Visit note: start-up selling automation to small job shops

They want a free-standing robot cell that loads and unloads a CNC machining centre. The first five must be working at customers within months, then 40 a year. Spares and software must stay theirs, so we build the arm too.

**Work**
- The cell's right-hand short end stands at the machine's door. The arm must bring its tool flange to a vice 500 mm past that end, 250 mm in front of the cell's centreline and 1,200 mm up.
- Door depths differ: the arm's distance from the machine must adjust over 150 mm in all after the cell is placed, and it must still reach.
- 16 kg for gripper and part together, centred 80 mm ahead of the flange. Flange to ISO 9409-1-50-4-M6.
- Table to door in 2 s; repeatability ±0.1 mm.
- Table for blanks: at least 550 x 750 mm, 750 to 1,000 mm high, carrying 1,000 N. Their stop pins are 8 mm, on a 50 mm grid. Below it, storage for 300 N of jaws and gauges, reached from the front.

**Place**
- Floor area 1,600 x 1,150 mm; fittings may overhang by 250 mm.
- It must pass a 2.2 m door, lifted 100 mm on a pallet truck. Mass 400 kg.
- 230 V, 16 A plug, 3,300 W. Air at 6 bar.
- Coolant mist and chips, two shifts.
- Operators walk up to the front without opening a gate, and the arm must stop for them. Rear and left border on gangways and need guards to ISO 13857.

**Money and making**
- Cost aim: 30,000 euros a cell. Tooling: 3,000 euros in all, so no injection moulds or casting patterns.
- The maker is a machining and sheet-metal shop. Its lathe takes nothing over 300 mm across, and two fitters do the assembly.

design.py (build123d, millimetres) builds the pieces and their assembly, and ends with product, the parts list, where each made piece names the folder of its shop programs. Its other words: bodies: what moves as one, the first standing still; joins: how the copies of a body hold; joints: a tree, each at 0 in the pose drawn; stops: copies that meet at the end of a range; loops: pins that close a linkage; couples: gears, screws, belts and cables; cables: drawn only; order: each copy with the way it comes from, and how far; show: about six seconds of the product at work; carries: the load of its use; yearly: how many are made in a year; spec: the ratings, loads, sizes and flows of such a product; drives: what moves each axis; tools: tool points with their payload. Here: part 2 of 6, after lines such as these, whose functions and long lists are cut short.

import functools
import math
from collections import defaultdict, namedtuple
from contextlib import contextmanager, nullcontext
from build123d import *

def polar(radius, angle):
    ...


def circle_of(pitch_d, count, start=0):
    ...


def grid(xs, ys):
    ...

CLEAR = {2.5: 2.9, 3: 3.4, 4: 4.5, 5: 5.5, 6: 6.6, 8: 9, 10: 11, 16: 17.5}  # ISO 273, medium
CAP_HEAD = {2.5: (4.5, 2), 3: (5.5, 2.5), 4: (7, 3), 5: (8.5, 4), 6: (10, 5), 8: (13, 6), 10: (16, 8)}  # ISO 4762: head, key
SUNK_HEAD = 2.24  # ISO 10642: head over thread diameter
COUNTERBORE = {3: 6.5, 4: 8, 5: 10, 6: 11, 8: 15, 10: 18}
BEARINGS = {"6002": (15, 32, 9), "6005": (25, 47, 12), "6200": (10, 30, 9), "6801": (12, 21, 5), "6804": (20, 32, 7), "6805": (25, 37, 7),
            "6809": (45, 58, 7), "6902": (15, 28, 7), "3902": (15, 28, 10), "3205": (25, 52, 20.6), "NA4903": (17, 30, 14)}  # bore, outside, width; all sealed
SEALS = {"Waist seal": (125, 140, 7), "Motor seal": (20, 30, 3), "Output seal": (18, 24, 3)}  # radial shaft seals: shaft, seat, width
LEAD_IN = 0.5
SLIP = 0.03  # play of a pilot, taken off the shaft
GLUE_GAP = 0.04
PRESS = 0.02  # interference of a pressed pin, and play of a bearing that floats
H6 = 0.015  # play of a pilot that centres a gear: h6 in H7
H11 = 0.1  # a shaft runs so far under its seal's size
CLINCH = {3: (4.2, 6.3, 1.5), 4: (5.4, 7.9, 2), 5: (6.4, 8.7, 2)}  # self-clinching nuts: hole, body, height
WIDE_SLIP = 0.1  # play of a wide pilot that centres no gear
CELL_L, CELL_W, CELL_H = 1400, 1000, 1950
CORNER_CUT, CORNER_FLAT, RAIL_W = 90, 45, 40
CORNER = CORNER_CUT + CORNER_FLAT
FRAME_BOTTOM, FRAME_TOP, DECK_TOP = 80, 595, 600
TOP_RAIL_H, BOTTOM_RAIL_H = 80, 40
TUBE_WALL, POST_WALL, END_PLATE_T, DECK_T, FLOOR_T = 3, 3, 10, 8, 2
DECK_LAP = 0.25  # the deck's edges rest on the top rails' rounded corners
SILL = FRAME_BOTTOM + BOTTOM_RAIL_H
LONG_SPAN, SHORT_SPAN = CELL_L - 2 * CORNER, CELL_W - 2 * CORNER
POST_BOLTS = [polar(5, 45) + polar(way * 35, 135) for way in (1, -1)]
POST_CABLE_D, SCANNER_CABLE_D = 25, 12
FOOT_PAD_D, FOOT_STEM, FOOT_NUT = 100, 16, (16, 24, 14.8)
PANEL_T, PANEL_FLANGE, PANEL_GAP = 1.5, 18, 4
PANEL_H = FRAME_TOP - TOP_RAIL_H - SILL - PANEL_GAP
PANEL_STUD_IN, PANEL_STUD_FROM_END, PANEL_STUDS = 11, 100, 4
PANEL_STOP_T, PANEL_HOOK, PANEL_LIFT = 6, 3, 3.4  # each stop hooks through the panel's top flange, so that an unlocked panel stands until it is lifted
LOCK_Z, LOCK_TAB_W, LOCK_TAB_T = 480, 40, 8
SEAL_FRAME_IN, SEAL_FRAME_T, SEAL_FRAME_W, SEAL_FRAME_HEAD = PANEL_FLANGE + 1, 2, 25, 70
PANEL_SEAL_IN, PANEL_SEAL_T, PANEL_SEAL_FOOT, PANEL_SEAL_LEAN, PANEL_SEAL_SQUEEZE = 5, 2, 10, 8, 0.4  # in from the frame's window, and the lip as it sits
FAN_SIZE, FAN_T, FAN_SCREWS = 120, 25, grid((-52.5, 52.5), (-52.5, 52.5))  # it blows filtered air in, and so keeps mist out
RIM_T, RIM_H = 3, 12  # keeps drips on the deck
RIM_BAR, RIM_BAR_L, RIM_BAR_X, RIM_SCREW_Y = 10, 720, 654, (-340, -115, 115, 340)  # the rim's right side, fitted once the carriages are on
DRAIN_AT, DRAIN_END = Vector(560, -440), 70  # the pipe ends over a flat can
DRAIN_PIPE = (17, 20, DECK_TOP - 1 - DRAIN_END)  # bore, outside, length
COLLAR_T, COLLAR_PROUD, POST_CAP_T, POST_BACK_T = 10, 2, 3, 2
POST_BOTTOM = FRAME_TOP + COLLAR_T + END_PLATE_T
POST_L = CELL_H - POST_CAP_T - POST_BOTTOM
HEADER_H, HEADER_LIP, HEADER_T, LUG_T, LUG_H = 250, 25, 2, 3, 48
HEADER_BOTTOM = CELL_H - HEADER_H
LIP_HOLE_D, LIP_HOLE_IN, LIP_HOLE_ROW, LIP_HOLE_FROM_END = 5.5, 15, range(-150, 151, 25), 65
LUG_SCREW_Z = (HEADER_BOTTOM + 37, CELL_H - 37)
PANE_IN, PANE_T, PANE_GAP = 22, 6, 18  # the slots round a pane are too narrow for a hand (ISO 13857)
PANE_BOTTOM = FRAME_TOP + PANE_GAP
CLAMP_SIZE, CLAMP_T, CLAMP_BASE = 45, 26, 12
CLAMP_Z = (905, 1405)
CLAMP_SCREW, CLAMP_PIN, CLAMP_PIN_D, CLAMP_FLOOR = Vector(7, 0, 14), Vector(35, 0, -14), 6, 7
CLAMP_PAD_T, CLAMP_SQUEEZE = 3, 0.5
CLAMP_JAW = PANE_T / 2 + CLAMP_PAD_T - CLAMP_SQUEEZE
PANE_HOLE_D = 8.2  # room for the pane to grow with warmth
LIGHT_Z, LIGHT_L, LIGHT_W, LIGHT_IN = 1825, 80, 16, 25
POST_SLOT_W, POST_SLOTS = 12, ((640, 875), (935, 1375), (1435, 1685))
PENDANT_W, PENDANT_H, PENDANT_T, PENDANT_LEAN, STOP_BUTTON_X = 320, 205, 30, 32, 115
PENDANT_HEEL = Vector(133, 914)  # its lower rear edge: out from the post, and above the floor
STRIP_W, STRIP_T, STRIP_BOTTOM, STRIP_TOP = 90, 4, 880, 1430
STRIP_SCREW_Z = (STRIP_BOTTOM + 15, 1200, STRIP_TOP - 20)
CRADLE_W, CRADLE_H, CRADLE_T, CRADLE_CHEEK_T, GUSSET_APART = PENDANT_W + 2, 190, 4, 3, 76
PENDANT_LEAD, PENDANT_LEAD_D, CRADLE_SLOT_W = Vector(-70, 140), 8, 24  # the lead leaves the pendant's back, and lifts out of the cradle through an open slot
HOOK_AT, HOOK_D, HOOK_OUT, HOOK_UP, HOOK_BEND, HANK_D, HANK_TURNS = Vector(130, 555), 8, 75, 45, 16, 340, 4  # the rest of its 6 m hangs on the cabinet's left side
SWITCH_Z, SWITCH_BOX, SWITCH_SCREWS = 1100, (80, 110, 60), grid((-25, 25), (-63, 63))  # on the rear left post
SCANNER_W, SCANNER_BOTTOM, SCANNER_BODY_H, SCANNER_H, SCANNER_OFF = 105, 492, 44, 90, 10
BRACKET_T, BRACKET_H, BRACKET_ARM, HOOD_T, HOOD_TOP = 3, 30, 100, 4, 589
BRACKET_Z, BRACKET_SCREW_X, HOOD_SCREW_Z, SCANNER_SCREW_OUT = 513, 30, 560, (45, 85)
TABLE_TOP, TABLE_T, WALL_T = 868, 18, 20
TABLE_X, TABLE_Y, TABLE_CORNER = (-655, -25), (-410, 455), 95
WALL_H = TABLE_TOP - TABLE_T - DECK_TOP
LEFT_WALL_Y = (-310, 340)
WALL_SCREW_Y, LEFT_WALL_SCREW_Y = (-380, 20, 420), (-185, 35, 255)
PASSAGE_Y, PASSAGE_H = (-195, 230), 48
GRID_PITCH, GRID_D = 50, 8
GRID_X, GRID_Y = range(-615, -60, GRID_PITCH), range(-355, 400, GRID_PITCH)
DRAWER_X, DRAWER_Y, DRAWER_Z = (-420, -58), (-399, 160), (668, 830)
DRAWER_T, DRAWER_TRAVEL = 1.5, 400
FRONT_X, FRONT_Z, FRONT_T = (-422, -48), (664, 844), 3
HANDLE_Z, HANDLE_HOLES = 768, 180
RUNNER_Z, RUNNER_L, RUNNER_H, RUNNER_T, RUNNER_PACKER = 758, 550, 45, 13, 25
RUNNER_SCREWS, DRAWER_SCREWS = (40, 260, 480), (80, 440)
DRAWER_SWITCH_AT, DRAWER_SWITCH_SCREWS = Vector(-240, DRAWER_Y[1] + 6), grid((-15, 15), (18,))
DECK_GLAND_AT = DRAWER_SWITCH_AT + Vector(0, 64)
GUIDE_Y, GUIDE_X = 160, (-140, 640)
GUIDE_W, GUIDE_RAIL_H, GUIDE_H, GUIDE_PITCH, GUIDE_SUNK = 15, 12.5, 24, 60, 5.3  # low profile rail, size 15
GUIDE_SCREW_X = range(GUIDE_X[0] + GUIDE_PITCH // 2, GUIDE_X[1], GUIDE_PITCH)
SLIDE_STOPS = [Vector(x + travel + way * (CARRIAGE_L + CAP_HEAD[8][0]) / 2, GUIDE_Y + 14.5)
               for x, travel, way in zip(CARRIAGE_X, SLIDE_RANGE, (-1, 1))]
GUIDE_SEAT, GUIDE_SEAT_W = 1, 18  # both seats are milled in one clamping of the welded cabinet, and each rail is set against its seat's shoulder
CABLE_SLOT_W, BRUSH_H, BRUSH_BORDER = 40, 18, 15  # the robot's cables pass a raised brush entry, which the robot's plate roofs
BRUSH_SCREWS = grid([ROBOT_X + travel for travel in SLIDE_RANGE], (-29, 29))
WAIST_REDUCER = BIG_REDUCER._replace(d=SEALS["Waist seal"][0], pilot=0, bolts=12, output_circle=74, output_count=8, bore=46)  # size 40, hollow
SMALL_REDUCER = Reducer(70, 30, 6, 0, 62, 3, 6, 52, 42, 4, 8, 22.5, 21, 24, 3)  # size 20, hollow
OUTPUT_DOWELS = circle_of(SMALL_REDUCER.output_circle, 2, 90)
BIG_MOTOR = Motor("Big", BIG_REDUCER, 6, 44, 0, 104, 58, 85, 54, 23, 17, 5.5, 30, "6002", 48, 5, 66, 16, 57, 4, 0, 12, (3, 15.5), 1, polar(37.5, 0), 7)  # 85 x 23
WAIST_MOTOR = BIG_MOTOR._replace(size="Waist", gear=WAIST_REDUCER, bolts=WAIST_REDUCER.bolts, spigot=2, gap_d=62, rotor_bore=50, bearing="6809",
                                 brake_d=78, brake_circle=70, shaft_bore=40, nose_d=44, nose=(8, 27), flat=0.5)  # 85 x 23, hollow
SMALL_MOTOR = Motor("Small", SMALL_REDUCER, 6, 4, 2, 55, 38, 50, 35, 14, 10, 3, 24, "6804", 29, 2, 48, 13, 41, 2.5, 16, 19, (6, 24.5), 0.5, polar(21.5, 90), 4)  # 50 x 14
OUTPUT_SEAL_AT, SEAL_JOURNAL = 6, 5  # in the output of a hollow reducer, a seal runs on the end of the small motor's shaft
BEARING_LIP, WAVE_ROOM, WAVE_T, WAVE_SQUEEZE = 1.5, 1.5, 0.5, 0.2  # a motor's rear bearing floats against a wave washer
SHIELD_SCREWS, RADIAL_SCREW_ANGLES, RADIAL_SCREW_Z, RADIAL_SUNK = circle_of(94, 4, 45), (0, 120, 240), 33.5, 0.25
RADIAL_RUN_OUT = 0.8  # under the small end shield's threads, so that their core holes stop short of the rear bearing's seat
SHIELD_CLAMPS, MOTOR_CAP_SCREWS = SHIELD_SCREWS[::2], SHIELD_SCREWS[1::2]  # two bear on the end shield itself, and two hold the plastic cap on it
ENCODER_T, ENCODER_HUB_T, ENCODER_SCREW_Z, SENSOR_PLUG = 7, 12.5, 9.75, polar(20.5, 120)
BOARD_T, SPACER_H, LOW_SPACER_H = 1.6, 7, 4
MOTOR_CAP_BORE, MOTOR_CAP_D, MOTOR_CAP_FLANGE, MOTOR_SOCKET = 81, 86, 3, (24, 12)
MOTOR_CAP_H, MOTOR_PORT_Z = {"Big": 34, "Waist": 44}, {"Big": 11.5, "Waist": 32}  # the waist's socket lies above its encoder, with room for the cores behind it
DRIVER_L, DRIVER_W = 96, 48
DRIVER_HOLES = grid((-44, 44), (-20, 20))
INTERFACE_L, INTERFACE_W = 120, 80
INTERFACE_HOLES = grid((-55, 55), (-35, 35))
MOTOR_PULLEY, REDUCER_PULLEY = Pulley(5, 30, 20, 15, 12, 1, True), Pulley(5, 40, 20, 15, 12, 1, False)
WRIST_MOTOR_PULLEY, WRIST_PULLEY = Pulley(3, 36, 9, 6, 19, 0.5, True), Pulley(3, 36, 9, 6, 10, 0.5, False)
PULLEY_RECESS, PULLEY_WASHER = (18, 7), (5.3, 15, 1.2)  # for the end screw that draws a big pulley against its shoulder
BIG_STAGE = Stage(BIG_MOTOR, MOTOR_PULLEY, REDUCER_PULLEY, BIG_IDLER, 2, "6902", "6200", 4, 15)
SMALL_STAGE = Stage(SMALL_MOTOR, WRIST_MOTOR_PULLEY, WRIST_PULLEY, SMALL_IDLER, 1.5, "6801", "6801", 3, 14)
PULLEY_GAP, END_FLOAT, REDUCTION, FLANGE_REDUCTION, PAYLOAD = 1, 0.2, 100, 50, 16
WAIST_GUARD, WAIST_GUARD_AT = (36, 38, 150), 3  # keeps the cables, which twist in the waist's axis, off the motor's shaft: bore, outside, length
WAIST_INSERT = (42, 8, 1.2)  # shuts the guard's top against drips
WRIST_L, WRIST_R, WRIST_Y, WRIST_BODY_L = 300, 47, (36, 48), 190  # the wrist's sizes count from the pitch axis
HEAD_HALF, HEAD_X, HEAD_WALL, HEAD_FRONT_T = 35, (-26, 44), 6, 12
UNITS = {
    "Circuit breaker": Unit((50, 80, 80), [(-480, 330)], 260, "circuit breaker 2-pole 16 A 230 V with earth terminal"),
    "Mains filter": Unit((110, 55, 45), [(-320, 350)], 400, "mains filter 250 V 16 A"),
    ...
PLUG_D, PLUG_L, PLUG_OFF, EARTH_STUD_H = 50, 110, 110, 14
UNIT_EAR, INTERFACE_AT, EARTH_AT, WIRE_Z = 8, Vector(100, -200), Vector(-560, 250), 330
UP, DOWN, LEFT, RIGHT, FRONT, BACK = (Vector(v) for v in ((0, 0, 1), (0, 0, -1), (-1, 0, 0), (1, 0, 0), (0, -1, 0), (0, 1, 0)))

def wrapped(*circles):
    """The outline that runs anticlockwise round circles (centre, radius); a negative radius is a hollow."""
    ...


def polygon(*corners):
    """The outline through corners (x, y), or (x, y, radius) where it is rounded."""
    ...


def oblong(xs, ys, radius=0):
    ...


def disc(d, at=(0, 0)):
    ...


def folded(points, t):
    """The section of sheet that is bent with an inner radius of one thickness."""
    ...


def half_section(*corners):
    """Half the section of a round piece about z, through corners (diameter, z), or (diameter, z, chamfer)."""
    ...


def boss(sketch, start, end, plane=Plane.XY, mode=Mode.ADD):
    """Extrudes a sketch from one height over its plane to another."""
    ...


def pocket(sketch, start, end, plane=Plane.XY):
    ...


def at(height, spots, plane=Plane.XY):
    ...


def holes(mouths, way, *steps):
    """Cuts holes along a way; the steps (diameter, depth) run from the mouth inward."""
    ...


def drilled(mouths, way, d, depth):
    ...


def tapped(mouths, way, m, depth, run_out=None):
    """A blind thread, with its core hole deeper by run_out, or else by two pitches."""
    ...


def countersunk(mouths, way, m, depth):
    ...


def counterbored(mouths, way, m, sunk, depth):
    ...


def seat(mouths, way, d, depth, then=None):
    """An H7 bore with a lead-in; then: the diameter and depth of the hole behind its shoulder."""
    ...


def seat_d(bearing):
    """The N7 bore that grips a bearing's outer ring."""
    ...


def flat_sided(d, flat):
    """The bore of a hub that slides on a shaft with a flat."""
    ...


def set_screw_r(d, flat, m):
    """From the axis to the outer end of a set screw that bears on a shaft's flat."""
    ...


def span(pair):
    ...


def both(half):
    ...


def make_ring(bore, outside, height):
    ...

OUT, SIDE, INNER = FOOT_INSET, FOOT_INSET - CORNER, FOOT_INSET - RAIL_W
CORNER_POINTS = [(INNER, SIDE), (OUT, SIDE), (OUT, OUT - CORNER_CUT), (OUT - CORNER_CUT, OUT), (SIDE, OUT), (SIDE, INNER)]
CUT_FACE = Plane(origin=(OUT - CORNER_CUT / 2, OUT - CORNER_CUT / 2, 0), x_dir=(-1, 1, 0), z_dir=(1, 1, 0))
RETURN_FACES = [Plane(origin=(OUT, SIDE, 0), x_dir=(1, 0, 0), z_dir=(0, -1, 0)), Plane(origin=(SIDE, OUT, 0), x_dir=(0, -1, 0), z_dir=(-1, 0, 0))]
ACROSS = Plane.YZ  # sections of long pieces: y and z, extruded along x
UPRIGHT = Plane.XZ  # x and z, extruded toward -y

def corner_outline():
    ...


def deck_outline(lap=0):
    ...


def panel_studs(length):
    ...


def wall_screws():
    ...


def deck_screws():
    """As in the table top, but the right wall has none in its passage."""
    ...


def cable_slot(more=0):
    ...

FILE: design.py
def make_deck():
    with BuildPart() as deck:
        boss(deck_outline(DECK_LAP), -DECK_T, 0)
        pocket(cable_slot(1), -DECK_T, 0)  # robot cables
        for y in both(GUIDE_Y):
            pocket(oblong((GUIDE_X[0] - 8, GUIDE_X[1] + 8), (y + GUIDE_W / 2 - GUIDE_SEAT_W, y + GUIDE_W / 2), 6.5), -GUIDE_SEAT, 0)
        drilled(deck_screws(), DOWN, CLEAR[8], DECK_T)
        drilled(grid(GUIDE_SCREW_X, both(GUIDE_Y)) + BRUSH_SCREWS, DOWN, 4, DECK_T)
        drilled(SLIDE_STOPS, DOWN, 8, DECK_T)
        drilled([DRAWER_SWITCH_AT + p for p in DRAWER_SWITCH_SCREWS], DOWN, 4, DECK_T)
        drilled([DECK_GLAND_AT], DOWN, 16.5, DECK_T)
        drilled(grid((RIM_BAR_X,), RIM_SCREW_Y), DOWN, 4, DECK_T)
        drilled([DRAIN_AT], DOWN, DRAIN_PIPE[1] + 0.1, DECK_T)
    return deck.part


def make_deck_rim():
    """It follows the deck's edge, but leaves the right side open for the carriages."""
    x, y, cut = CELL_L / 2 - RAIL_W, CELL_W / 2 - RAIL_W, CORNER - RAIL_W + 1
    with BuildPart() as rim:
        boss(folded([(x, y - cut), (x - cut, y), (cut - x, y), (-x, y - cut), (-x, cut - y), (cut - x, -y), (x - cut, -y), (x, cut - y)], RIM_T), 0, RIM_H)
    return rim.part


def make_rim_bar():
    with BuildPart() as bar:
        boss(oblong(both(RIM_BAR / 2), both(RIM_BAR_L / 2)), 0, RIM_BAR)
        drilled(grid((0,), RIM_SCREW_Y), UP, CLEAR[4], RIM_BAR)
    return bar.part


def make_drain_pipe():
    return make_ring(*DRAIN_PIPE)


def make_brush_entry():
    """Its frame, with the gasket under it; the bristles that close it round the cables are left out"""
    with BuildPart() as entry:
        boss(cable_slot(BRUSH_BORDER), 0, 4)
        boss(cable_slot(4), 4, BRUSH_H)
        pocket(cable_slot(), 0, BRUSH_H)
        drilled(BRUSH_SCREWS, UP, CLEAR[4], 4)
    return entry.part


def unit_screws(unit):
    return [Vector(p) + Vector(x, 0) for p in unit.places for x in both(unit.size[0] / 2 + UNIT_EAR)]


def make_cabinet_floor():
    with BuildPart() as floor:
        boss(deck_outline(), -FLOOR_T, 0)
        with BuildSketch():
            for unit in (UNITS["Inlet filter"], UNITS["Outlet filter"]):
                with Locations(*unit.places), GridLocations(20, 1, 10, 1):
                    SlotOverall(unit.size[1] - 20, 8, rotation=90)
        extrude(amount=-FLOOR_T, mode=Mode.SUBTRACT)
        drilled([p for unit in UNITS.values() for p in unit_screws(unit)], DOWN, CLINCH[4][0], FLOOR_T)
        drilled([INTERFACE_AT + p for p in INTERFACE_HOLES], DOWN, CLINCH[3][0], FLOOR_T)
        drilled([DRAIN_AT], DOWN, DRAIN_PIPE[1] + 0.1, FLOOR_T)
    return floor.part


PANEL_SECTION = [(PANEL_FLANGE, PANEL_H), (0, PANEL_H), (0, 0), (PANEL_FLANGE, 0)]


def make_panel(length):
    """Its face lies at y = 0, and it stands on z = 0."""
    with BuildPart() as panel:
        boss(folded(PANEL_SECTION, PANEL_T), *both(length / 2 - PANEL_GAP / 2), ACROSS)
        pocket(oblong(both(LOCK_TAB_W / 2 + 2), (0, PANEL_FLANGE)), PANEL_H - 3 * PANEL_T, PANEL_H)
        drilled(panel_studs(length), UP, 7, PANEL_T)
        for stud in panel_studs(length):  # for the stops' hooks
            pocket(Pos(stud) * oblong(both(PANEL_STOP_T / 2 + 1.5), both(PANEL_STOP_T / 2 + 0.75)), PANEL_H - PANEL_T, PANEL_H)
        drilled(at(0, [(0, LOCK_Z - SILL)], UPRIGHT), BACK, CLEAR[8], PANEL_T)
    return panel.part


def make_front_panel():
    return make_panel(LONG_SPAN)


def make_side_panel():
    return make_panel(SHORT_SPAN)


def seal_window(length, inset=0):
    """The window of an opening's frame: x along the side, y up from the sill."""
    side, top = SEAL_FRAME_W + inset, PANEL_H + PANEL_GAP - SEAL_FRAME_HEAD - inset
    return oblong(both(length / 2 - side), (side, top), 25 - inset)


def make_seal_frame(length):
    with BuildPart() as frame:
        boss(oblong(both(length / 2), (0, PANEL_H + PANEL_GAP)) - seal_window(length), 0, SEAL_FRAME_T)
    return frame.part


def make_long_seal_frame():
    return make_seal_frame(LONG_SPAN)


def make_short_seal_frame():
    return make_seal_frame(SHORT_SPAN)


def make_panel_seal(length):
    """Its foot sticks to the panel, on z = 0, and its lip leans outward."""
    t, tip, way = PANEL_SEAL_T, SEAL_FRAME_IN - PANEL_T + PANEL_SEAL_SQUEEZE, seal_window(length, -PANEL_SEAL_IN).outer_wire()
    section = polygon((0, 0), (PANEL_SEAL_FOOT, 0), (PANEL_SEAL_FOOT, t), (t, t), (t - PANEL_SEAL_LEAN, tip), (-PANEL_SEAL_LEAN, tip), (0, t))
    with BuildPart() as seal:
        sweep(Plane(way @ 0, x_dir=UP.cross(way % 0), z_dir=way % 0) * section, way)
    return seal.part


def make_lock_tab():
    with BuildPart() as tab:
        boss(oblong(both(LOCK_TAB_W / 2), (-15, FRAME_TOP - TOP_RAIL_H - LOCK_Z), 1), 0, LOCK_TAB_T)
        drilled([(0, 0, 0)], UP, 8, LOCK_TAB_T)
    return tab.part


def make_panel_stop():
    """It stands on an opening's frame, under the top rail: x from the cabinet's face inward, y up."""
    (front, back), flange = [PANEL_STUD_IN + x for x in both(PANEL_STOP_T / 2)], -PANEL_GAP - PANEL_T
    tip, throat = flange + PANEL_HOOK, flange - 1
    with BuildPart() as stop:
        boss(polygon((front, throat - 10, 3), (SEAL_FRAME_IN, throat - 20), (SEAL_FRAME_IN, throat), (back, throat), (back, tip, 1), (front, tip, 1)), *both(PANEL_STOP_T / 2))
    return stop.part


def make_cable_hook():
    """Out along x from the rail that it is welded to, and up along y."""
    with BuildPart() as hook:
        with BuildLine() as way:
            FilletPolyline((0, 0), (HOOK_OUT, 0), (HOOK_OUT, HOOK_UP), radius=HOOK_BEND)
        sweep(ACROSS * disc(HOOK_D), way.wire())
    return hook.part


def make_panel_lock():
    with BuildPart() as lock:
        revolve(half_section((0, -14), (8, -14, 1), (8, 0), (28, 0), (24, 5), (17, 5), (17, 1), (0, 1)), Axis.Z)
        boss(oblong(both(3.5), both(3.5)), 1, 5)
    return lock.part


def make_levelling_foot():
    with BuildPart() as foot:
        revolve(half_section((0, 0), (FOOT_PAD_D, 0, 2), (FOOT_PAD_D, 13), (30, 32), (FOOT_STEM, 32), (FOOT_STEM, 125, 1.5), (0, 125)), Axis.Z)
    return foot.part


# ================================================================ guard
def make_post(pendant=False, switch=False):
    with BuildPart() as post:
        boss(folded(CORNER_POINTS, POST_WALL), 0, POST_L)
        for face, inward in zip(RETURN_FACES, (-1, 1)):
            light = [((inward * LIGHT_IN, LIGHT_Z - POST_BOTTOM + z), LIGHT_W / 2) for z in both((LIGHT_L - LIGHT_W) / 2)]
            pocket(wrapped(*light), -POST_WALL, 0, face)
            for low, high in POST_SLOTS:
                pocket(oblong((inward * (RAIL_W - POST_SLOT_W), inward * RAIL_W), (low - POST_BOTTOM, high - POST_BOTTOM)), -POST_WALL, 0, face)
            drilled(at(0, [(inward * PANE_IN, z - POST_BOTTOM) for z in CLAMP_Z + LUG_SCREW_Z], face), -face.z_dir, CLINCH[5][0], POST_WALL)
        if pendant:
            drilled(at(0, [(0, z - POST_BOTTOM) for z in STRIP_SCREW_Z], CUT_FACE), -CUT_FACE.z_dir, CLINCH[5][0], POST_WALL)
        if switch:
            centre = Vector(0, SWITCH_Z - POST_BOTTOM)
            drilled(at(0, [centre + p for p in SWITCH_SCREWS], CUT_FACE), -CUT_FACE.z_dir, CLINCH[5][0], POST_WALL)
            drilled(at(0, [centre], CUT_FACE), -CUT_FACE.z_dir, POST_CABLE_D, POST_WALL)
    return post.part


def make_pendant_post():
    return make_post(pendant=True)


def make_switch_post():
    return make_post(switch=True)


def make_post_back():
    with BuildPart() as back:
        boss(oblong(both(math.floor((INNER - SIDE - POST_WALL) * math.sqrt(2)) / 2), (0, POST_L)), 0, POST_BACK_T)
    return back.part


def make_post_cap():
    with BuildPart() as cap:
        boss(corner_outline(), 0, POST_CAP_T)
        drilled([(0, 0, 0)], UP, CLEAR[10], POST_CAP_T)
    return cap.part


def make_collar():
    with BuildPart() as collar:
        with BuildSketch():
            add(corner_outline())
            offset(amount=COLLAR_PROUD)
        extrude(amount=COLLAR_T)
        split(bisect_by=Plane((INNER, SIDE, 0), z_dir=CUT_FACE.z_dir))
        drilled([(0, 0, 0)], UP, POST_CABLE_D, COLLAR_T)
        drilled(POST_BOLTS, UP, CLEAR[10], COLLAR_T)
    return collar.part


HEADER_SECTION = [(RAIL_W, HEADER_H - HEADER_LIP), (RAIL_W, HEADER_H), (0, HEADER_H), (0, 0), (RAIL_W, 0), (RAIL_W, HEADER_LIP)]


def make_header(length):
    with BuildPart() as header:
        boss(folded(HEADER_SECTION, HEADER_T), *both(length / 2), ACROSS)
        drilled([(0, PANE_IN, 0)], UP, CLINCH[5][0], HEADER_T)
        drilled([(x, RAIL_W, z) for x in (*LIP_HOLE_ROW, *both(length / 2 - LIP_HOLE_FROM_END)) for z in (LIP_HOLE_IN, HEADER_H - LIP_HOLE_IN)], FRONT, LIP_HOLE_D, HEADER_T)
    return header.part


def make_long_header():
    return make_header(LONG_SPAN)


def make_short_header():
    return make_header(SHORT_SPAN)


def make_header_lug():
    """From the header's outer face along x, and from its edge along y."""
    with BuildPart() as lug:
        boss(oblong((HEADER_T, RAIL_W - HEADER_T), (HEADER_T, LUG_H), HEADER_T + 1), *both(LUG_T / 2))
        drilled(at(LUG_T / 2, [(PANE_IN, CELL_H - LUG_SCREW_Z[1])]), DOWN, CLEAR[5], LUG_T)
    return lug.part


def make_pane(length):
    with BuildPart() as pane:
        boss(oblong(both(length / 2 - PANE_GAP), (0, HEADER_BOTTOM - PANE_GAP - PANE_BOTTOM), 5), *both(PANE_T / 2))
        pins = [(way * (length / 2 - CLAMP_PIN.X), z - way * CLAMP_PIN.Z - PANE_BOTTOM) for way in (-1, 1) for z in CLAMP_Z]
        drilled(at(PANE_T / 2, [*pins, (CLAMP_PIN.Z, HEADER_BOTTOM - CLAMP_PIN.X - PANE_BOTTOM)]), DOWN, PANE_HOLE_D, PANE_T)
    return pane.part


def make_long_pane():
    return make_pane(LONG_SPAN)


def make_short_pane():
    return make_pane(SHORT_SPAN)


def make_clamp_body():
    """x points away from the post, and the cap lies toward -y."""
    with BuildPart() as body:
        boss(polygon((0, -7), (CLAMP_BASE, -7), (CLAMP_BASE, CLAMP_JAW), (CLAMP_SIZE, CLAMP_JAW), (CLAMP_SIZE, CLAMP_T / 2, 4), (0, CLAMP_T / 2)),
             *both(CLAMP_SIZE / 2))
        boss(disc(CLAMP_PIN_D, (CLAMP_PIN.X, CLAMP_PIN.Z)), -CLAMP_JAW, PANE_T / 2 - 1, UPRIGHT)  # safety pin
        holes([(CLAMP_SIZE, 0, 0)], LEFT, (COUNTERBORE[5], 0), (COUNTERBORE[5], CLAMP_SIZE - CLAMP_FLOOR), (CLEAR[5], CLAMP_SIZE - CLAMP_FLOOR),
              (CLEAR[5], CLAMP_SIZE))
        drilled([CLAMP_SCREW + Vector(0, -7, 0)], BACK, 5, 14)
    return body.part


def make_clamp_cap():
    with BuildPart() as cap:
        boss(polygon((0, -CLAMP_T / 2), (CLAMP_SIZE, -CLAMP_T / 2, 4), (CLAMP_SIZE, -CLAMP_JAW), (CLAMP_BASE + 1, -CLAMP_JAW), (CLAMP_BASE + 1, -7.5),
                     (3, -7.5), (3, -7), (0, -7)),
             *both(CLAMP_SIZE / 2))
        countersunk([CLAMP_SCREW + Vector(0, -CLAMP_T / 2, 0)], BACK, 5, CLAMP_T / 2 - 7)
    return cap.part


def make_clamp_liner():
    """It lines both jaws, and wraps the pane's edge."""
    edge, grip = PANE_GAP - 1.5, CLAMP_JAW - CLAMP_PAD_T
    with BuildPart() as liner:
        boss(oblong((edge - CLAMP_PAD_T, CLAMP_SIZE), both(CLAMP_JAW)) - oblong((edge, CLAMP_SIZE), both(grip)), *both(CLAMP_SIZE / 2))
        pocket(disc(CLAMP_PIN_D + 0.2, (CLAMP_PIN.X, CLAMP_PIN.Z)), -CLAMP_JAW, 0, UPRIGHT)
    return liner.part


def make_status_light():
    ends = both((LIGHT_L - LIGHT_W) / 2)
    with BuildPart() as light:
        boss(wrapped(*[((0, y), LIGHT_W / 2 + 2) for y in ends]), 0, 2)
        boss(wrapped(*[((0, y), LIGHT_W / 2 - 0.5) for y in ends]), -8, 0)
    return light.part


# The pendant's and the scanner's pieces are drawn on a corner's cut face: x along it, y up, z outward.
PROFILE = Plane(origin=(0, 0, 0), x_dir=(0, 0, 1), z_dir=(-1, 0, 0))  # outward and up
CRADLE_SECTION = [(PENDANT_T + 1, 16), (PENDANT_T + 1, 0), (0, 0), (0, CRADLE_H)]
BRACKET_HALF = SCANNER_W / 2 + BRACKET_T
BRACKET_SECTION = [(-BRACKET_HALF, BRACKET_ARM), (-BRACKET_HALF, 0), (BRACKET_HALF, 0), (BRACKET_HALF, BRACKET_ARM)]
HOOD_SECTION = [(SCANNER_OFF + SCANNER_W - 10, 0), (0, 0), (0, -42)]


def make_pendant_strip():
    with BuildPart() as strip:
        boss(oblong(both(STRIP_W / 2), (0, STRIP_TOP - STRIP_BOTTOM), 6), 0, STRIP_T)
        drilled([(0, z - STRIP_BOTTOM, 0) for z in STRIP_SCREW_Z], UP, CLEAR[5], STRIP_T)
    return strip.part


def make_pendant_gusset():
    """Outward along x and up along y, from the pendant's heel."""
    under = polar(CRADLE_T, 180 + PENDANT_LEAN)
    top, low = under + polar(CRADLE_H - 5, 90 + PENDANT_LEAN), under + polar(150, 90 + PENDANT_LEAN)
    wall = STRIP_T - PENDANT_HEEL.X
    with BuildPart() as gusset:
        boss(polygon((wall, 10), (wall + 10, 10), (wall + 36, 90, 10), (low.X, low.Y), (top.X, top.Y), (wall, top.Y)), *both(POST_WALL / 2))
    return gusset.part


def make_pendant_cradle():
    """The pendant lies on z = 0, against y = 0."""
    with BuildPart() as cradle:
        boss(folded(CRADLE_SECTION, CRADLE_T), *both(CRADLE_W / 2), PROFILE)
        pocket(wrapped((PENDANT_LEAD, CRADLE_SLOT_W / 2), (PENDANT_LEAD + Vector(0, CRADLE_H), CRADLE_SLOT_W / 2)), -CRADLE_T, 0)
    return cradle.part


def make_cradle_cheek():
    """Closes an end of the cradle."""
    with BuildPart() as cheek:
        boss(oblong((-CRADLE_T, PENDANT_T + 1 + CRADLE_T), (-CRADLE_T, CRADLE_H), CRADLE_T), *both(CRADLE_CHEEK_T / 2))
    return cheek.part


def make_pendant():
    with BuildPart() as pendant:
        boss(oblong((0, PENDANT_T), (0, PENDANT_H), 4), *both(PENDANT_W / 2), PROFILE)
        pocket(oblong(both(PENDANT_W / 2 - 14), (24, PENDANT_H - 16), 3), PENDANT_T - 0.5, PENDANT_T)
        top = Plane(origin=(0, PENDANT_H, PENDANT_T / 2), x_dir=(1, 0, 0), z_dir=(0, 1, 0))
        boss(oblong((-20, 70), both(11), 10), 0, 22, top)
        boss(disc(28, (STOP_BUTTON_X, 0)), 0, 6, top)
    return pendant.part


def make_stop_button():
    with BuildPart() as button:
        revolve(half_section((0, 0), (20, 0), (20, 6), (32, 9), (32, 20, 3), (0, 20)), Axis.Z)
    return button.part


def make_scanner_bracket():
    with BuildPart() as bracket:
        boss(folded(BRACKET_SECTION, BRACKET_T), *both(BRACKET_H / 2), UPRIGHT)
        drilled(grid(both(BRACKET_SCREW_X), (0,)), UP, CLEAR[5], BRACKET_T)
        drilled([(0, 0, 0)], UP, SCANNER_CABLE_D, BRACKET_T)
        drilled([(BRACKET_HALF, 0, z) for z in SCANNER_SCREW_OUT], LEFT, CLEAR[5], 2 * BRACKET_HALF)
    return bracket.part


def make_scanner_hood():
    """Its top lies at y = 0."""
    with BuildPart() as hood:
        boss(folded(HOOD_SECTION, HOOD_T), *both(SCANNER_W / 2), PROFILE)
        fillet(hood.edges().filter_by(Axis.Y).group_by(Axis.Z)[-1], 20)
        drilled(grid(both(BRACKET_SCREW_X), (HOOD_SCREW_Z - HOOD_TOP,)), UP, CLEAR[5], HOOD_T)
    return hood.part


def scanner_holes(way):
    return [way * -SCANNER_W / 2 + Vector(0, SCANNER_OFF - z, BRACKET_Z - SCANNER_BOTTOM) for z in SCANNER_SCREW_OUT]

def make_scanner():
    """It stands on z = 0, with its back at y = 0; the lead with its M12 plug points along x."""
    centre, lead_z = (0, -SCANNER_W / 2), SCANNER_BODY_H - 5
    with BuildPart() as scanner:
        boss(oblong(both(SCANNER_W / 2), (-SCANNER_W, 0), 8), 0, SCANNER_BODY_H)
        with Locations(centre):
            add(Solid.revolve(half_section((0, SCANNER_BODY_H), (92, SCANNER_BODY_H), (92, SCANNER_BODY_H + 8), (76, SCANNER_BODY_H + 10),
                                           (92, SCANNER_H - 8), (94, SCANNER_H - 8), (94, SCANNER_H), (0, SCANNER_H)), 360, Axis.Z))
        boss(disc(6, (-12, lead_z + 2)), SCANNER_W / 2 - 5, 285, ACROSS)
        boss(disc(15, (-12, lead_z + 2)), 285, 332, ACROSS)
        for way in (LEFT, RIGHT):
            drilled(scanner_holes(way), way, 5, 10)
    return scanner.part


# ================================================================ table and drawer
def grid_holes():
    corner = -TABLE_X[0] - TABLE_CORNER - GRID_PITCH / 2
    return [p for p in grid(GRID_X, GRID_Y) if min(p.Y - TABLE_Y[0], TABLE_Y[1] - p.Y) + p.X + corner > 0
            and all((p - q).length > 18 for q in wall_screws())]


def make_grid_plate():
    (x0, x1), (y0, y1), cut = TABLE_X, TABLE_Y, TABLE_CORNER
    with BuildPart() as plate:
        boss(polygon((x0 + cut, y0, 3), (x1, y0, 3), (x1, y1, 3), (x0 + cut, y1, 3), (x0, y1 - cut, 3), (x0, y0 + cut, 3)), -TABLE_T, 0)
        drilled(grid_holes(), DOWN, GRID_D, TABLE_T)
        counterbored(wall_screws(), DOWN, 8, 9, TABLE_T)
    return plate.part


def make_wall(ends, screws, runner=False, passage=False):
    """Along x as the cell's y, upright along y."""
    with BuildPart() as wall:
        boss(oblong(ends, (0, WALL_H)), *both(WALL_T / 2))
        if passage:
            pocket(oblong(PASSAGE_Y, (-PASSAGE_H, PASSAGE_H), 6.5), *both(WALL_T / 2))
        tapped([(y, WALL_H, 0) for y in screws], FRONT, 8, 18)
        tapped([(y, 0, 0) for y in screws if not (passage and PASSAGE_Y[0] < y < PASSAGE_Y[1])], BACK, 8, 20)
        if runner:
            tapped([(DRAWER_Y[0] + y, RUNNER_Z - DECK_TOP, WALL_T / 2 * (-1 if passage else 1)) for y in RUNNER_SCREWS], UP if passage else DOWN, 4, 12)
    return wall.part


def make_right_wall():
    return make_wall(TABLE_Y, WALL_SCREW_Y, runner=True, passage=True)


def make_middle_wall():
    return make_wall(TABLE_Y, WALL_SCREW_Y, runner=True)


def make_left_wall():
    return make_wall(LEFT_WALL_Y, LEFT_WALL_SCREW_Y)


def make_runner_packer():
    with BuildPart() as bar:
        boss(oblong(both(20), (0, RUNNER_PACKER)), 0, RUNNER_L, ACROSS)
        drilled(grid(RUNNER_SCREWS, (0,)), UP, CLEAR[4], RUNNER_PACKER)
    return bar.part


def make_runner_channel():
    """The fixed member of a ball-bearing slide: along x from its front, on z = 0; balls and detent are left out"""
    half, stop = RUNNER_H / 2, RUNNER_L - DRAWER_TRAVEL - 12
    with BuildPart() as channel:
        boss(oblong(both(half), (0, RUNNER_T - 1.5)), 0, RUNNER_L, ACROSS)
        pocket(oblong(both(half - 2), (2, 10)), 0, RUNNER_L - 2, ACROSS)
        pocket(oblong(both(13), (2, RUNNER_T)), 0, RUNNER_L - 2, ACROSS)
        boss(oblong((stop - 6, stop), (10, 16)), 2, 4.6)
        drilled(grid(RUNNER_SCREWS, (0,)), UP, CLEAR[4], 2)
    return channel.part


def make_runner_bar():
    with BuildPart() as bar:
        boss(oblong(both(RUNNER_H / 2 - 2.1), (5, 9.9)), 0, RUNNER_L - 2, ACROSS)
        boss(oblong(both(12), (5, RUNNER_T)), 0, RUNNER_L - 2, ACROSS)
        boss(oblong((RUNNER_L - 12, RUNNER_L - 2), (10, 16)), 2.2, 5)
        drilled(grid(RUNNER_SCREWS, (0,)), UP, 9, RUNNER_T)
        drilled(grid(DRAWER_SCREWS, (0,)), UP, 4, RUNNER_T)
    return bar.part


TRAY_HALF = span(DRAWER_X) / 2
TRAY_SECTION = [(-TRAY_HALF, span(DRAWER_Z)), (-TRAY_HALF, 0), (TRAY_HALF, 0), (TRAY_HALF, span(DRAWER_Z))]


def make_drawer_tray():
    with BuildPart() as tray:
        boss(folded(TRAY_SECTION, DRAWER_T), -span(DRAWER_Y), 0, UPRIGHT)
        drilled([(TRAY_HALF, y, RUNNER_Z - DRAWER_Z[0]) for y in DRAWER_SCREWS], LEFT, CLEAR[4], 2 * TRAY_HALF)
    return tray.part


def make_drawer_back():
    with BuildPart() as back:
        boss(oblong(both(span(DRAWER_X) / 2), (0, span(DRAWER_Z)), 2 * DRAWER_T), 0, DRAWER_T)
    return back.part


def make_drawer_front():
    with BuildPart() as front:
        boss(oblong(both(span(FRONT_X) / 2), (0, span(FRONT_Z)), 2), 0, FRONT_T)
        drilled(grid(both(HANDLE_HOLES / 2), (HANDLE_Z - FRONT_Z[0],)), UP, CLEAR[6], FRONT_T)
    return front.part


def make_handle():
    half = HANDLE_HOLES / 2
    with BuildPart() as handle:
        boss(polygon((-half - 14, 0), (14 - half, 0), (14 - half, 34, 8), (half - 14, 34, 8), (half - 14, 0), (half + 14, 0),
                     (half + 10, 50, 16), (-half - 10, 50, 16)), *both(11), UPRIGHT)
        drilled(grid(both(half), (0,)), UP, 6, 14)
    return handle.part


def make_drawer_switch():
    """An inductive switch on its foot, looking along -y."""
    with BuildPart() as switch:
        boss(oblong(both(21), (0, 36), 2), 0, 4)
        boss(oblong(both(8), (22, 36)), 4, 100)
        boss(oblong(both(8), (0, 36)), 84, 100)
        drilled(DRAWER_SWITCH_SCREWS, UP, CLEAR[4], 4)
    return switch.part


# ================================================================ controls
def make_unit(name):
    """Its case, ears and terminal rows"""
    length, width, height = UNITS[name].size
    with BuildPart() as unit:
        boss(oblong(both(length / 2 + 2 * UNIT_EAR), both(min(width / 2, 20)), 3), 0, 2)
        boss(oblong(both(length / 2), both(width / 2), 3), 0, height - 10)
        for y in (-width / 2 + 2, width / 2 - 14):
            boss(oblong(both(length / 2 - 6), (y, y + 12)), height - 10, height)  # terminal rows
        drilled(grid(both(length / 2 + UNIT_EAR), (0,)), UP, CLEAR[4], 2)
    return unit.part


def make_filter(name, hood=0):
    """The mat in its frame, over the floor's slots; a hood on it carries the fan."""
    length, width, height = UNITS[name].size
    mat_top, room = height - hood - 3, oblong(both(length / 2 - 8), both(width / 2 - 8), 3)
    with BuildPart() as mat:
        boss(oblong(both(length / 2 + 2 * UNIT_EAR), both(20), 3), 0, 2)
        boss(oblong(both(length / 2), both(width / 2), 3), 0, height)
        pocket(room, 0, 3)
        pocket(room, mat_top, height - 8 * bool(hood))
        drilled(grid(both(length / 2 + UNIT_EAR), (0,)), UP, CLEAR[4], 2)
        if hood:
            pocket(disc(FAN_SIZE - 6), mat_top, height)
            drilled(at(height, FAN_SCREWS), DOWN, 4, 8)
    return mat.part


def make_bulkhead(thread, head_d, head_h, bore):
    """A fitting that goes through a wall, its head on z = 0."""
    with BuildPart() as fitting:
        revolve(half_section((bore, -14), (thread, -14, 0.8), (thread, 0), (head_d, 0), (head_d, 5), (head_d - 4, 5), (head_d - 4, head_h, 3), (bore, head_h)), Axis.Z)
    return fitting.part


def make_earth_stud():
    """A weld stud with its toothed washer, ring lug and nut."""
    with BuildPart() as stud:
        revolve(half_section((0, 0), (20, 0), (20, 1.5), (12, 1.5), (12, 3), (6, 3), (6, EARTH_STUD_H, 0.6), (0, EARTH_STUD_H)), Axis.Z)
        with BuildSketch(Plane.XY.offset(3)):
            RegularPolygon(5, 6, major_radius=False)
        extrude(amount=5)
    return stud.part


def make_mains_plug():
    """Its cord enters at z = 0."""
    with BuildPart() as plug:
        revolve(half_section((0, 0), (24, 0, 2), (28, 22), (PLUG_D, 34), (PLUG_D, 74), (43.5, 74), (43.5, PLUG_L), (40, PLUG_L), (40, 78), (0, 78)), Axis.Z)
        for spot in circle_of(17.5, 3, 90):
            boss(disc(5, spot), 78, PLUG_L - 4)
    return plug.part


def make_main_switch():
    """In a box of its own, whose sealed back takes the cables out of the post."""
    width, height, depth = SWITCH_BOX
    with BuildPart() as switch:
        boss(oblong(both(width / 2), both(height / 2), 6), 0, depth)
        boss(oblong(both(width / 2 - 6), both(SWITCH_SCREWS[-1].Y + 8), 6), 0, 4)
        boss(disc(56), depth, depth + 10)
        boss(oblong(both(6), both(26), 4), depth + 10, depth + 28)
        drilled([(-6, 18, depth + 19)], RIGHT, 8, 12)  # for a padlock
        drilled(SWITCH_SCREWS, UP, CLEAR[5], 4)
    return switch.part


def make_fan():
    with BuildPart() as fan:
        boss(oblong(both(FAN_SIZE / 2), both(FAN_SIZE / 2), 6), 0, FAN_T)
        with BuildSketch():
            Circle(FAN_SIZE / 2 - 3)
            Circle(22, mode=Mode.SUBTRACT)
            with PolarLocations(0, 7):
                Rectangle(FAN_SIZE / 2, 7, align=(Align.MIN, Align.CENTER), mode=Mode.SUBTRACT)
        extrude(amount=FAN_T, mode=Mode.SUBTRACT)
        drilled(FAN_SCREWS, UP, CLEAR[4], FAN_T)
    return fan.part


def make_board(length, width, screws):
    with BuildPart() as board:
        boss(oblong(both(length / 2), both(width / 2), 3), 0, BOARD_T)
        drilled(screws, UP, 3.2, BOARD_T)
    return board.part


def make_driver_board():
    return make_board(DRIVER_L, DRIVER_W, DRIVER_HOLES)


def make_interface_board():
    return make_board(INTERFACE_L, INTERFACE_W, INTERFACE_HOLES)


# ================================================================ drives
# A reducer's output face is z = 0, and its input lies up z. A motor's front face is z = 0, and its shaft points down z.
def housing_bolts(gear):
    return circle_of(gear.bolt_circle, gear.bolts)


def motor_bolts(motor):
    return circle_of(motor.gear.bolt_circle, motor.bolts)


def output_bolts(gear):
    return circle_of(gear.output_circle, gear.output_count, gear.output_start)


def output_t(gear):
    return 2 * gear.output_bolt + 4


def back_bore(gear):
    return gear.output_d + 1


def outside_d(gear, play):
    """The waist's drive goes into the turntable, which pilots the reducer by its outside."""
    return gear.d - play * (gear is WAIST_REDUCER)


def make_reducer_housing(gear):
    bore, outside = back_bore(gear), outside_d(gear, H6)
    nose = [(bore, 1), (gear.pilot - WIDE_SLIP, 1, 0.5), (gear.pilot - WIDE_SLIP, gear.nose)] if gear.pilot else [(bore, gear.nose)]
    with BuildPart() as housing:
        revolve(half_section(*nose, (outside, gear.nose, 0.5), (outside, gear.length, 0.5), (bore, gear.length, 0.3)), Axis.Z)
        drilled(at(gear.nose, housing_bolts(gear)), UP, CLEAR[gear.bolt], gear.length)
    return housing.part


def make_reducer_output(gear, hollow=False):
    """The output flange, with the flexspline's cup; a hollow one has a seat for a shaft seal."""
    cup, top = gear.output_d - 4, gear.top + 0.5
    with BuildPart() as output:
        revolve(half_section((gear.bore, 0), (gear.output_d, 0, 0.5), (gear.output_d, output_t(gear)), (gear.output_d + 0.8, output_t(gear)),
                             (gear.output_d + 0.8, output_t(gear) + 3), (cup, output_t(gear) + 3), (cup, top),
                             (cup - 2, top), (cup - 2, output_t(gear)), (gear.bore, output_t(gear))), Axis.Z)
        drilled(output_bolts(gear), UP, gear.output_bolt, output_t(gear) - 2)
        if gear is SMALL_REDUCER:
            drilled(OUTPUT_DOWELS, UP, 5, 5)
        if hollow:
            seat([(0, 0, output_t(gear))], DOWN, SEALS["Output seal"][1], output_t(gear) - OUTPUT_SEAL_AT)
    return output.part


def generator_screw(gear, bore, flat):
    """The outer end of a wave generator's set screw."""
    return Vector(set_screw_r(bore, flat, gear.set_screw), 0, output_t(gear) + 2 + gear.set_screw / 2)


def make_wave_generator(gear, bore, flat):
    start, screw = output_t(gear) + 1, generator_screw(gear, bore, flat)
    with BuildPart() as generator:
        boss(disc(2 * screw.X), start, gear.top)
        boss(disc(gear.output_d - 6.2), gear.top - gear.length / 5, gear.top)
        pocket(flat_sided(bore, flat), start, gear.top)
        drilled([screw], LEFT, gear.set_screw, screw.X)
    return generator.part


def front_bearing_at(motor):
    return BEARING_LIP - motor.spigot


def brake_at(motor):
    return motor.length + motor.shield_t


def winding_top(motor):
    return motor.stack_at + motor.stack + motor.turns


def encoder_at(motor):
    return brake_at(motor) + motor.brake_t


def brake_screws(motor):
    return circle_of(motor.brake_circle, 3, 60)


def radial_screws(d):
    """The small motor's end shield is screwed from the side: each screw's place on a diameter, and the way out."""
    return [(polar(d / 2, angle) + UP * RADIAL_SCREW_Z, polar(1, angle)) for angle in RADIAL_SCREW_ANGLES]


def make_motor_housing(motor):
    gear, (_, outside, width), lip = motor.gear, BEARINGS[motor.bearing], front_bearing_at(motor)
    turns_d, grip, pilot = motor.stator_d - 3, seat_d(motor.bearing), back_bore(gear) - SLIP
    body_d = motor.body_d - (SLIP if motor is SMALL_MOTOR else WIDE_SLIP)
    (_, seal_d, seal_w), flange_d, front = SEALS["Motor seal"], outside_d(gear, WIDE_SLIP), -motor.spigot
    seal_hub = [(seal_d, front), (seal_d, front - seal_w, 0.3), (seal_d + 6, front - seal_w, LEAD_IN), (seal_d + 6, front)] * (motor is SMALL_MOTOR)
    face = [(outside - 4, front), *seal_hub] + [(pilot, front, LEAD_IN), (pilot, 0)] * bool(motor.spigot)
    with BuildPart() as housing:
        revolve(half_section(*face, (flange_d, 0, LEAD_IN), (flange_d, motor.flange_t, LEAD_IN), (body_d, motor.flange_t),
                             (body_d, motor.length, LEAD_IN), (motor.stator_d, motor.length, LEAD_IN), (motor.stator_d, motor.stack_at),
                             (turns_d, motor.stack_at), (turns_d, lip + width), (grip, lip + width, LEAD_IN), (grip, lip), (outside - 4, lip)), Axis.Z)
        drilled(motor_bolts(motor), UP, CLEAR[gear.bolt], motor.flange_t)
        if motor is SMALL_MOTOR:
            head = SUNK_HEAD * 3 + 2 * RADIAL_SUNK
            for mouth, out in radial_screws(motor.body_d):
                holes([mouth], -out, (head, 0), (CLEAR[3], (head - CLEAR[3]) / 2), (CLEAR[3], 4))
        else:
            tapped(at(motor.length, SHIELD_SCREWS), DOWN, 4, 10)
    return housing.part


def make_big_motor_housing():
    return make_motor_housing(BIG_MOTOR)


def make_waist_motor_housing():
    return make_motor_housing(WAIST_MOTOR)


def make_small_motor_housing():
    return make_motor_housing(SMALL_MOTOR)


def make_end_shield(motor):
    _, outside, width = BEARINGS[motor.bearing]
    spigot, rim, floor = motor.stator_d - SLIP, motor.body_d - (1 if motor is SMALL_MOTOR else 2), motor.shield_at + width + WAVE_ROOM
    with BuildPart() as shield:
        revolve(half_section((outside + PRESS, motor.shield_at, LEAD_IN), (spigot, motor.shield_at, LEAD_IN), (spigot, motor.length), (rim, motor.length),
                             (rim, brake_at(motor), LEAD_IN), (outside - 6, brake_at(motor)), (outside - 6, floor), (outside + PRESS, floor)), Axis.Z)
        drilled(at(motor.shield_at, brake_screws(motor)), UP, motor.brake_bolt, brake_at(motor) - motor.shield_at)
        drilled(at(motor.shield_at, [motor.lead]), UP, motor.lead_d + 0.2, brake_at(motor) - motor.shield_at)
        if motor is SMALL_MOTOR:
            for mouth, out in radial_screws(motor.stator_d):
                tapped([mouth], -out, 3, 6.5, RADIAL_RUN_OUT)
        else:
            drilled(at(motor.length, SHIELD_SCREWS), UP, CLEAR[4], motor.shield_t)
    return shield.part


def make_big_end_shield():
    return make_end_shield(BIG_MOTOR)


def make_waist_end_shield():
    return make_end_shield(WAIST_MOTOR)


def make_small_end_shield():
    return make_end_shield(SMALL_MOTOR)


def make_motor_shaft(motor):
    d, _, width = BEARINGS[motor.bearing]
    front, collar, rotor_seat = front_bearing_at(motor) + width, d + 2, motor.rotor_bore - GLUE_GAP
    rotor, (shoulder, nose) = (motor.stack_at - 1, motor.stack_at + motor.stack + 1), motor.nose
    tail = (motor.shield_at + width + 1, encoder_at(motor) + ENCODER_HUB_T)
    journal, seal_d = SEAL_JOURNAL * (motor is SMALL_MOTOR), SEALS["Output seal"][0] - H11
    tip = [(seal_d, -nose, LEAD_IN), (seal_d, journal - nose)] * bool(journal) + [(motor.nose_d, journal - nose, 0.3)]
    with BuildPart() as shaft:
        revolve(half_section((motor.shaft_bore, -nose), *tip, (motor.nose_d, -shoulder), (d, -shoulder, 0.2), (d, front), (collar, front),
                             (collar, rotor[0] - 1.5), (motor.rotor_bore + 3, rotor[0] - 1.5), (motor.rotor_bore + 3, rotor[0]), (rotor_seat, rotor[0]),
                             (rotor_seat, rotor[1], 0.3), (collar, rotor[1]), (collar, motor.shield_at), (d, motor.shield_at), (d, tail[0], 0.2),
                             (motor.nose_d, tail[0]), (motor.nose_d, tail[1], 0.3), (motor.shaft_bore, tail[1])), Axis.Z)
        for ends in ((-nose, -shoulder), tail):
            pocket(oblong((motor.nose_d / 2 - motor.flat, d), both(d)), *ends)
        if not motor.shaft_bore:
            tapped([(0, 0, -nose)], UP, 5, 12)
    return shaft.part


def make_big_motor_shaft():
    return make_motor_shaft(BIG_MOTOR)


def make_waist_motor_shaft():
    return make_motor_shaft(WAIST_MOTOR)


def make_small_motor_shaft():
    """Its nose is hardened and plunge-ground, for the lips of its seals."""
    return make_motor_shaft(SMALL_MOTOR)


def make_stator(motor):
    low, high, turns = motor.stack_at, motor.stack_at + motor.stack, (motor.gap_d + 2, motor.stator_d - 5)
    with BuildPart() as stator:
        revolve(half_section((motor.gap_d, low), (turns[0], low), (turns[0], low - motor.turns + 0.5, 1), (turns[1], low - motor.turns + 0.5, 1), (turns[1], low),
                             (motor.stator_d - GLUE_GAP, low), (motor.stator_d - GLUE_GAP, high), (turns[1], high), (turns[1], high + motor.turns, 1),
                             (turns[0], high + motor.turns, 1), (turns[0], high), (motor.gap_d, high)), Axis.Z)
    return stator.part


def make_rotor(motor):
    with BuildPart() as rotor:
        boss(disc(motor.gap_d - 1) - disc(motor.rotor_bore), motor.stack_at - 1, motor.stack_at + motor.stack + 1)
    return rotor.part


def lead_channel(motor):
    """Open to the outside, along a brake or an encoder."""
    return wrapped((motor.lead, motor.lead_d / 2), (motor.lead * 1.5, motor.lead_d / 2))


def make_brake_body(motor):
    hub, disc_d = motor.nose_d + 7, motor.brake_circle - 2 * motor.brake_bolt
    with BuildPart() as brake:
        revolve(half_section((hub, 0), (motor.brake_d, 0), (motor.brake_d, motor.brake_t, 0.5), (hub, motor.brake_t), (hub, 4.6), (disc_d, 4.6), (disc_d, 2), (hub, 2)), Axis.Z)
        drilled(brake_screws(motor), UP, CLEAR[motor.brake_bolt], motor.brake_t)
        pocket(lead_channel(motor), 0, motor.brake_t)
    return brake.part


def make_brake_disc(motor):
    """It floats along the shaft's flat."""
    with BuildPart() as friction_disc:
        boss(disc(motor.nose_d + 6), 0.5, motor.brake_t - 2)
        boss(disc(motor.brake_circle - 2 * motor.brake_bolt - 1), 2.2, 4.4)
        pocket(flat_sided(motor.nose_d, motor.flat), 0, motor.brake_t)
    return friction_disc.part


def encoder_screw(motor):
    return Vector(set_screw_r(motor.nose_d, motor.flat, 3), 0, ENCODER_SCREW_Z)


def make_encoder(motor):
    with BuildPart() as encoder:
        boss(disc(motor.brake_d) - disc(2 * encoder_screw(motor).X + 0.4), 0, ENCODER_T)
        drilled(brake_screws(motor), UP, CLEAR[motor.brake_bolt], ENCODER_T)
        pocket(lead_channel(motor), 0, ENCODER_T)
    return encoder.part


def make_encoder_hub(motor):
    screw = encoder_screw(motor)
    with BuildPart() as hub:
        boss(disc(2 * screw.X) - flat_sided(motor.nose_d, motor.flat), 0.5, ENCODER_HUB_T)
        drilled([screw], LEFT, 3, screw.X)
    return hub.part


def socket_place(motor):
    """On the motor cap's side: x across, y along the motor, z outward."""
    return Plane((MOTOR_CAP_D / 2, 0, MOTOR_PORT_Z[motor.size]), x_dir=BACK, z_dir=RIGHT)


def make_motor_cap(motor=BIG_MOTOR):
    height, (width, thickness), (bore, guard, _), (insert_d, insert_t, _) = MOTOR_CAP_H[motor.size], MOTOR_SOCKET, WAIST_GUARD, WAIST_INSERT
    floor = height - insert_t
    bush = [(insert_d, height, LEAD_IN), (insert_d, floor), (bore, floor), (bore, floor - 1.5), (guard + 0.4, floor - 1.5), (guard + 0.4, floor - 6, LEAD_IN),
            (insert_d + 5, floor - 6), (insert_d + 5, height - 2)]  # bears the guard tube's end, and seats the insert that seals round the cables
    with BuildPart() as cap:
        revolve(half_section((MOTOR_CAP_BORE, 0), (motor.body_d - 2, 0), (motor.body_d - 2, MOTOR_CAP_FLANGE), (MOTOR_CAP_D, MOTOR_CAP_FLANGE), (MOTOR_CAP_D, height, 2),
                             *(bush if motor.shaft_bore else [(0, height), (0, height - 2)]), (MOTOR_CAP_BORE, height - 2, 1)), Axis.Z)
        boss(oblong(both(width / 2 + 4), both(thickness / 2 + 2.5)), -3, 0, socket_place(motor))
        pocket(oblong(both(width / 2 + 0.2), both(thickness / 2 + 0.2)), -6, 0, socket_place(motor))
        drilled(MOTOR_CAP_SCREWS, UP, CLEAR[4], MOTOR_CAP_FLANGE)
        for spot in SHIELD_CLAMPS:
            pocket(wrapped(*[(p, (CAP_HEAD[4][0] + 1.5) / 2) for p in (spot, spot * 1.5)]), 0, MOTOR_CAP_FLANGE)  # round the heads of the end shield's screws
    return cap.part


def make_waist_motor_cap():
    return make_motor_cap(WAIST_MOTOR)


def make_sealing_insert(d, length, rib, bores):
    """It is pushed in toward -z, round cables (place, diameter), and its rib is squeezed flat; the slits that let them in are left out"""
    with BuildPart() as insert:
        revolve(half_section((0, -length), (d - 1, -length), (d + 2 * rib, -0.6 * length), (d + 2 * rib, -0.3 * length), (d - 1, 0), (0, 0)), Axis.Z)
        for spot, bore in bores:
            drilled([spot], DOWN, bore, length)
    return insert.part


def make_motor_socket():
    """Its flange lies on z = 0, and its two latches spring out behind the cap's wall."""
    width, thickness = MOTOR_SOCKET
    with BuildPart() as socket:
        boss(oblong(both(width / 2 + 2), both(thickness / 2 + 2), 2), 0, 2)
        boss(oblong(both(width / 2), both(thickness / 2), 1), -3, 6)
        for way in (-1, 1):
            boss(polygon((way * (thickness / 2 - 1), -4), (way * thickness / 2, -4), (way * (thickness / 2 + 0.7), -3), (way * (thickness / 2 - 1), -3)), *both(2), ACROSS)
        pocket(polygon((1.5 - width / 2, 1.5 - thickness / 2), (width / 2 - 1.5, 1.5 - thickness / 2), (width / 2 - 1.5, 1), (width / 2 - 5, thickness / 2 - 1.5),
                       (1.5 - width / 2, thickness / 2 - 1.5)), 0, 6)  # the cut corner keys the plug
    return socket.part


def pulley_at(stage):
    """From the reducer's output face."""
    return stage.motor.gear.length + stage.cover_t + PULLEY_GAP


def input_bearing_at(stage):
    return stage.motor.gear.length + stage.cover_t - 1 - BEARINGS[stage.bearing][2]


def make_input_cover(stage):
    gear, (_, outside, width), low = stage.motor.gear, BEARINGS[stage.bearing], input_bearing_at(stage)
    pilot, top, grip = back_bore(gear) - SLIP, gear.length + stage.cover_t, seat_d(stage.bearing)
    with BuildPart() as cover:
        revolve(half_section((grip, low, LEAD_IN), (pilot, low, LEAD_IN), (pilot, gear.length), (gear.d, gear.length), (gear.d, top, 0.3),
                             (outside - 4, top), (outside - 4, low + width), (grip, low + width)), Axis.Z)
        drilled(at(gear.length, housing_bolts(gear)), UP, CLEAR[gear.bolt], stage.cover_t)
    return cover.part


def make_big_input_cover():
    return make_input_cover(BIG_STAGE)


def make_small_input_cover():
    return make_input_cover(SMALL_STAGE)


def make_input_shaft(stage):
    """Joins a pulley to a wave generator; z = 0 is the reducer's output face."""
    gear, wheel, hub, (tail_d, _, tail_w), d = stage.motor.gear, stage.wheel, stage.generator_bore, BEARINGS[stage.tail_bearing], BEARINGS[stage.bearing][0]
    start, journal, shoulder = stage.spigot_l + END_FLOAT, input_bearing_at(stage), pulley_at(stage)
    end = shoulder + wheel.width - (PULLEY_RECESS[1] + 0.5) * (stage is BIG_STAGE)
    with BuildPart() as shaft:
        revolve(half_section((0, start), (tail_d, start, LEAD_IN), (tail_d, start + tail_w), (hub, start + tail_w, 0.3), (hub, gear.top), (hub + 4, gear.top),
                             (hub + 4, journal - 0.5), (d + 2.5, journal - 0.5), (d + 2.5, journal), (d, journal), (d, shoulder, 0.2), (wheel.bore, shoulder),
                             (wheel.bore, end, LEAD_IN), (0, end)), Axis.Z)
        pocket(oblong((hub / 2 - wheel.flat, hub), both(hub)), start + tail_w, gear.top)
        pocket(oblong((wheel.bore / 2 - wheel.flat, hub), both(hub)), shoulder, end)
        if stage is BIG_STAGE:
            tapped([(0, 0, end)], DOWN, 5, 12)
    return shaft.part


def make_big_input_shaft():
    return make_input_shaft(BIG_STAGE)


def make_small_input_shaft():
    return make_input_shaft(SMALL_STAGE)


def tip_radius(pulley):
    return pulley.pitch * (pulley.teeth / (2 * math.pi) - 0.12)


WRIST_PULLEY_HUB = HEAD_HALF + pulley_at(SMALL_STAGE) - WRIST_Y[1] - SMALL_MOTOR.flange_t - SMALL_MOTOR.nose[0]  # back to the motor shaft's shoulder


def pulley_screw(pulley):
    """The outer end of a wrist pulley's set screw."""
    return Vector(set_screw_r(pulley.bore, pulley.flat, 3), 0, -WRIST_PULLEY_HUB / 2 if pulley.flanged else pulley.width / 2)


def make_pulley(pulley):
    radius, flange = tip_radius(pulley), pulley.pitch / 5
    with BuildPart() as wheel:
        with BuildSketch():
            Circle(radius)
            with PolarLocations(radius - 0.12 * pulley.pitch, pulley.teeth):
                Circle(0.31 * pulley.pitch, mode=Mode.SUBTRACT)
        extrude(amount=pulley.width)
        for z in (0, pulley.width - flange) * pulley.flanged:
            boss(disc(2 * radius + pulley.pitch), z, z + flange)
        if pulley is WRIST_MOTOR_PULLEY:
            boss(disc(2 * pulley_screw(pulley).X), -WRIST_PULLEY_HUB, 0)
        pocket(flat_sided(pulley.bore, pulley.flat), -WRIST_PULLEY_HUB, pulley.width)
        if pulley in (MOTOR_PULLEY, REDUCER_PULLEY):
            drilled([(0, 0, pulley.width)], DOWN, *PULLEY_RECESS)
        else:
            drilled([(radius, 0, pulley_screw(pulley).Z)], LEFT, 3, radius)
    return wheel.part


def make_belt(first, second, apart, idler):
    """Its back only; the teeth lie in the pulleys' grooves"""
    back = 0.35 * first.pitch
    loop = lambda more: wrapped(((0, 0), tip_radius(first) + more), ((apart, 0), tip_radius(second) + more), ((apart / 2, idler.aside), more - back - idler.d / 2))
    with BuildPart() as belt:
        boss(loop(back) - loop(0), (first.width - first.belt) / 2, (first.width + first.belt) / 2)
    return belt.part


def idler_screw(idler, apart):
    """From the first pulley; the eccentric stands in the middle of its throw."""
    return Vector(apart / 2 + idler.throw, idler.aside)


def make_idler_hub(idler, pulley):
    with BuildPart() as hub:
        boss(disc(idler.hub_d), 0, pulley.width)
        counterbored([(idler.throw, 0, pulley.width)], DOWN, idler.screw, idler.screw + 0.5, pulley.width)
        drilled([(-0.33 * idler.hub_d, 0, pulley.width)], DOWN, 0.15 * idler.hub_d, 4)  # for a pin spanner
    return hub.part


def make_idler_roller(idler, pulley):
    with BuildPart() as roller:
        boss(disc(idler.d) - disc(idler.hub_d + 0.2), 0.5, pulley.width - 0.5)
    return roller.part


def make_idler_post(idler):
    bore = CLEAR[idler.screw]
    with BuildPart() as post:
        revolve(half_section((bore, 0), (idler.post_d, 0, LEAD_IN), (idler.post_d, idler.post_l, LEAD_IN), (bore, idler.post_l)), Axis.Z)
    return post.part
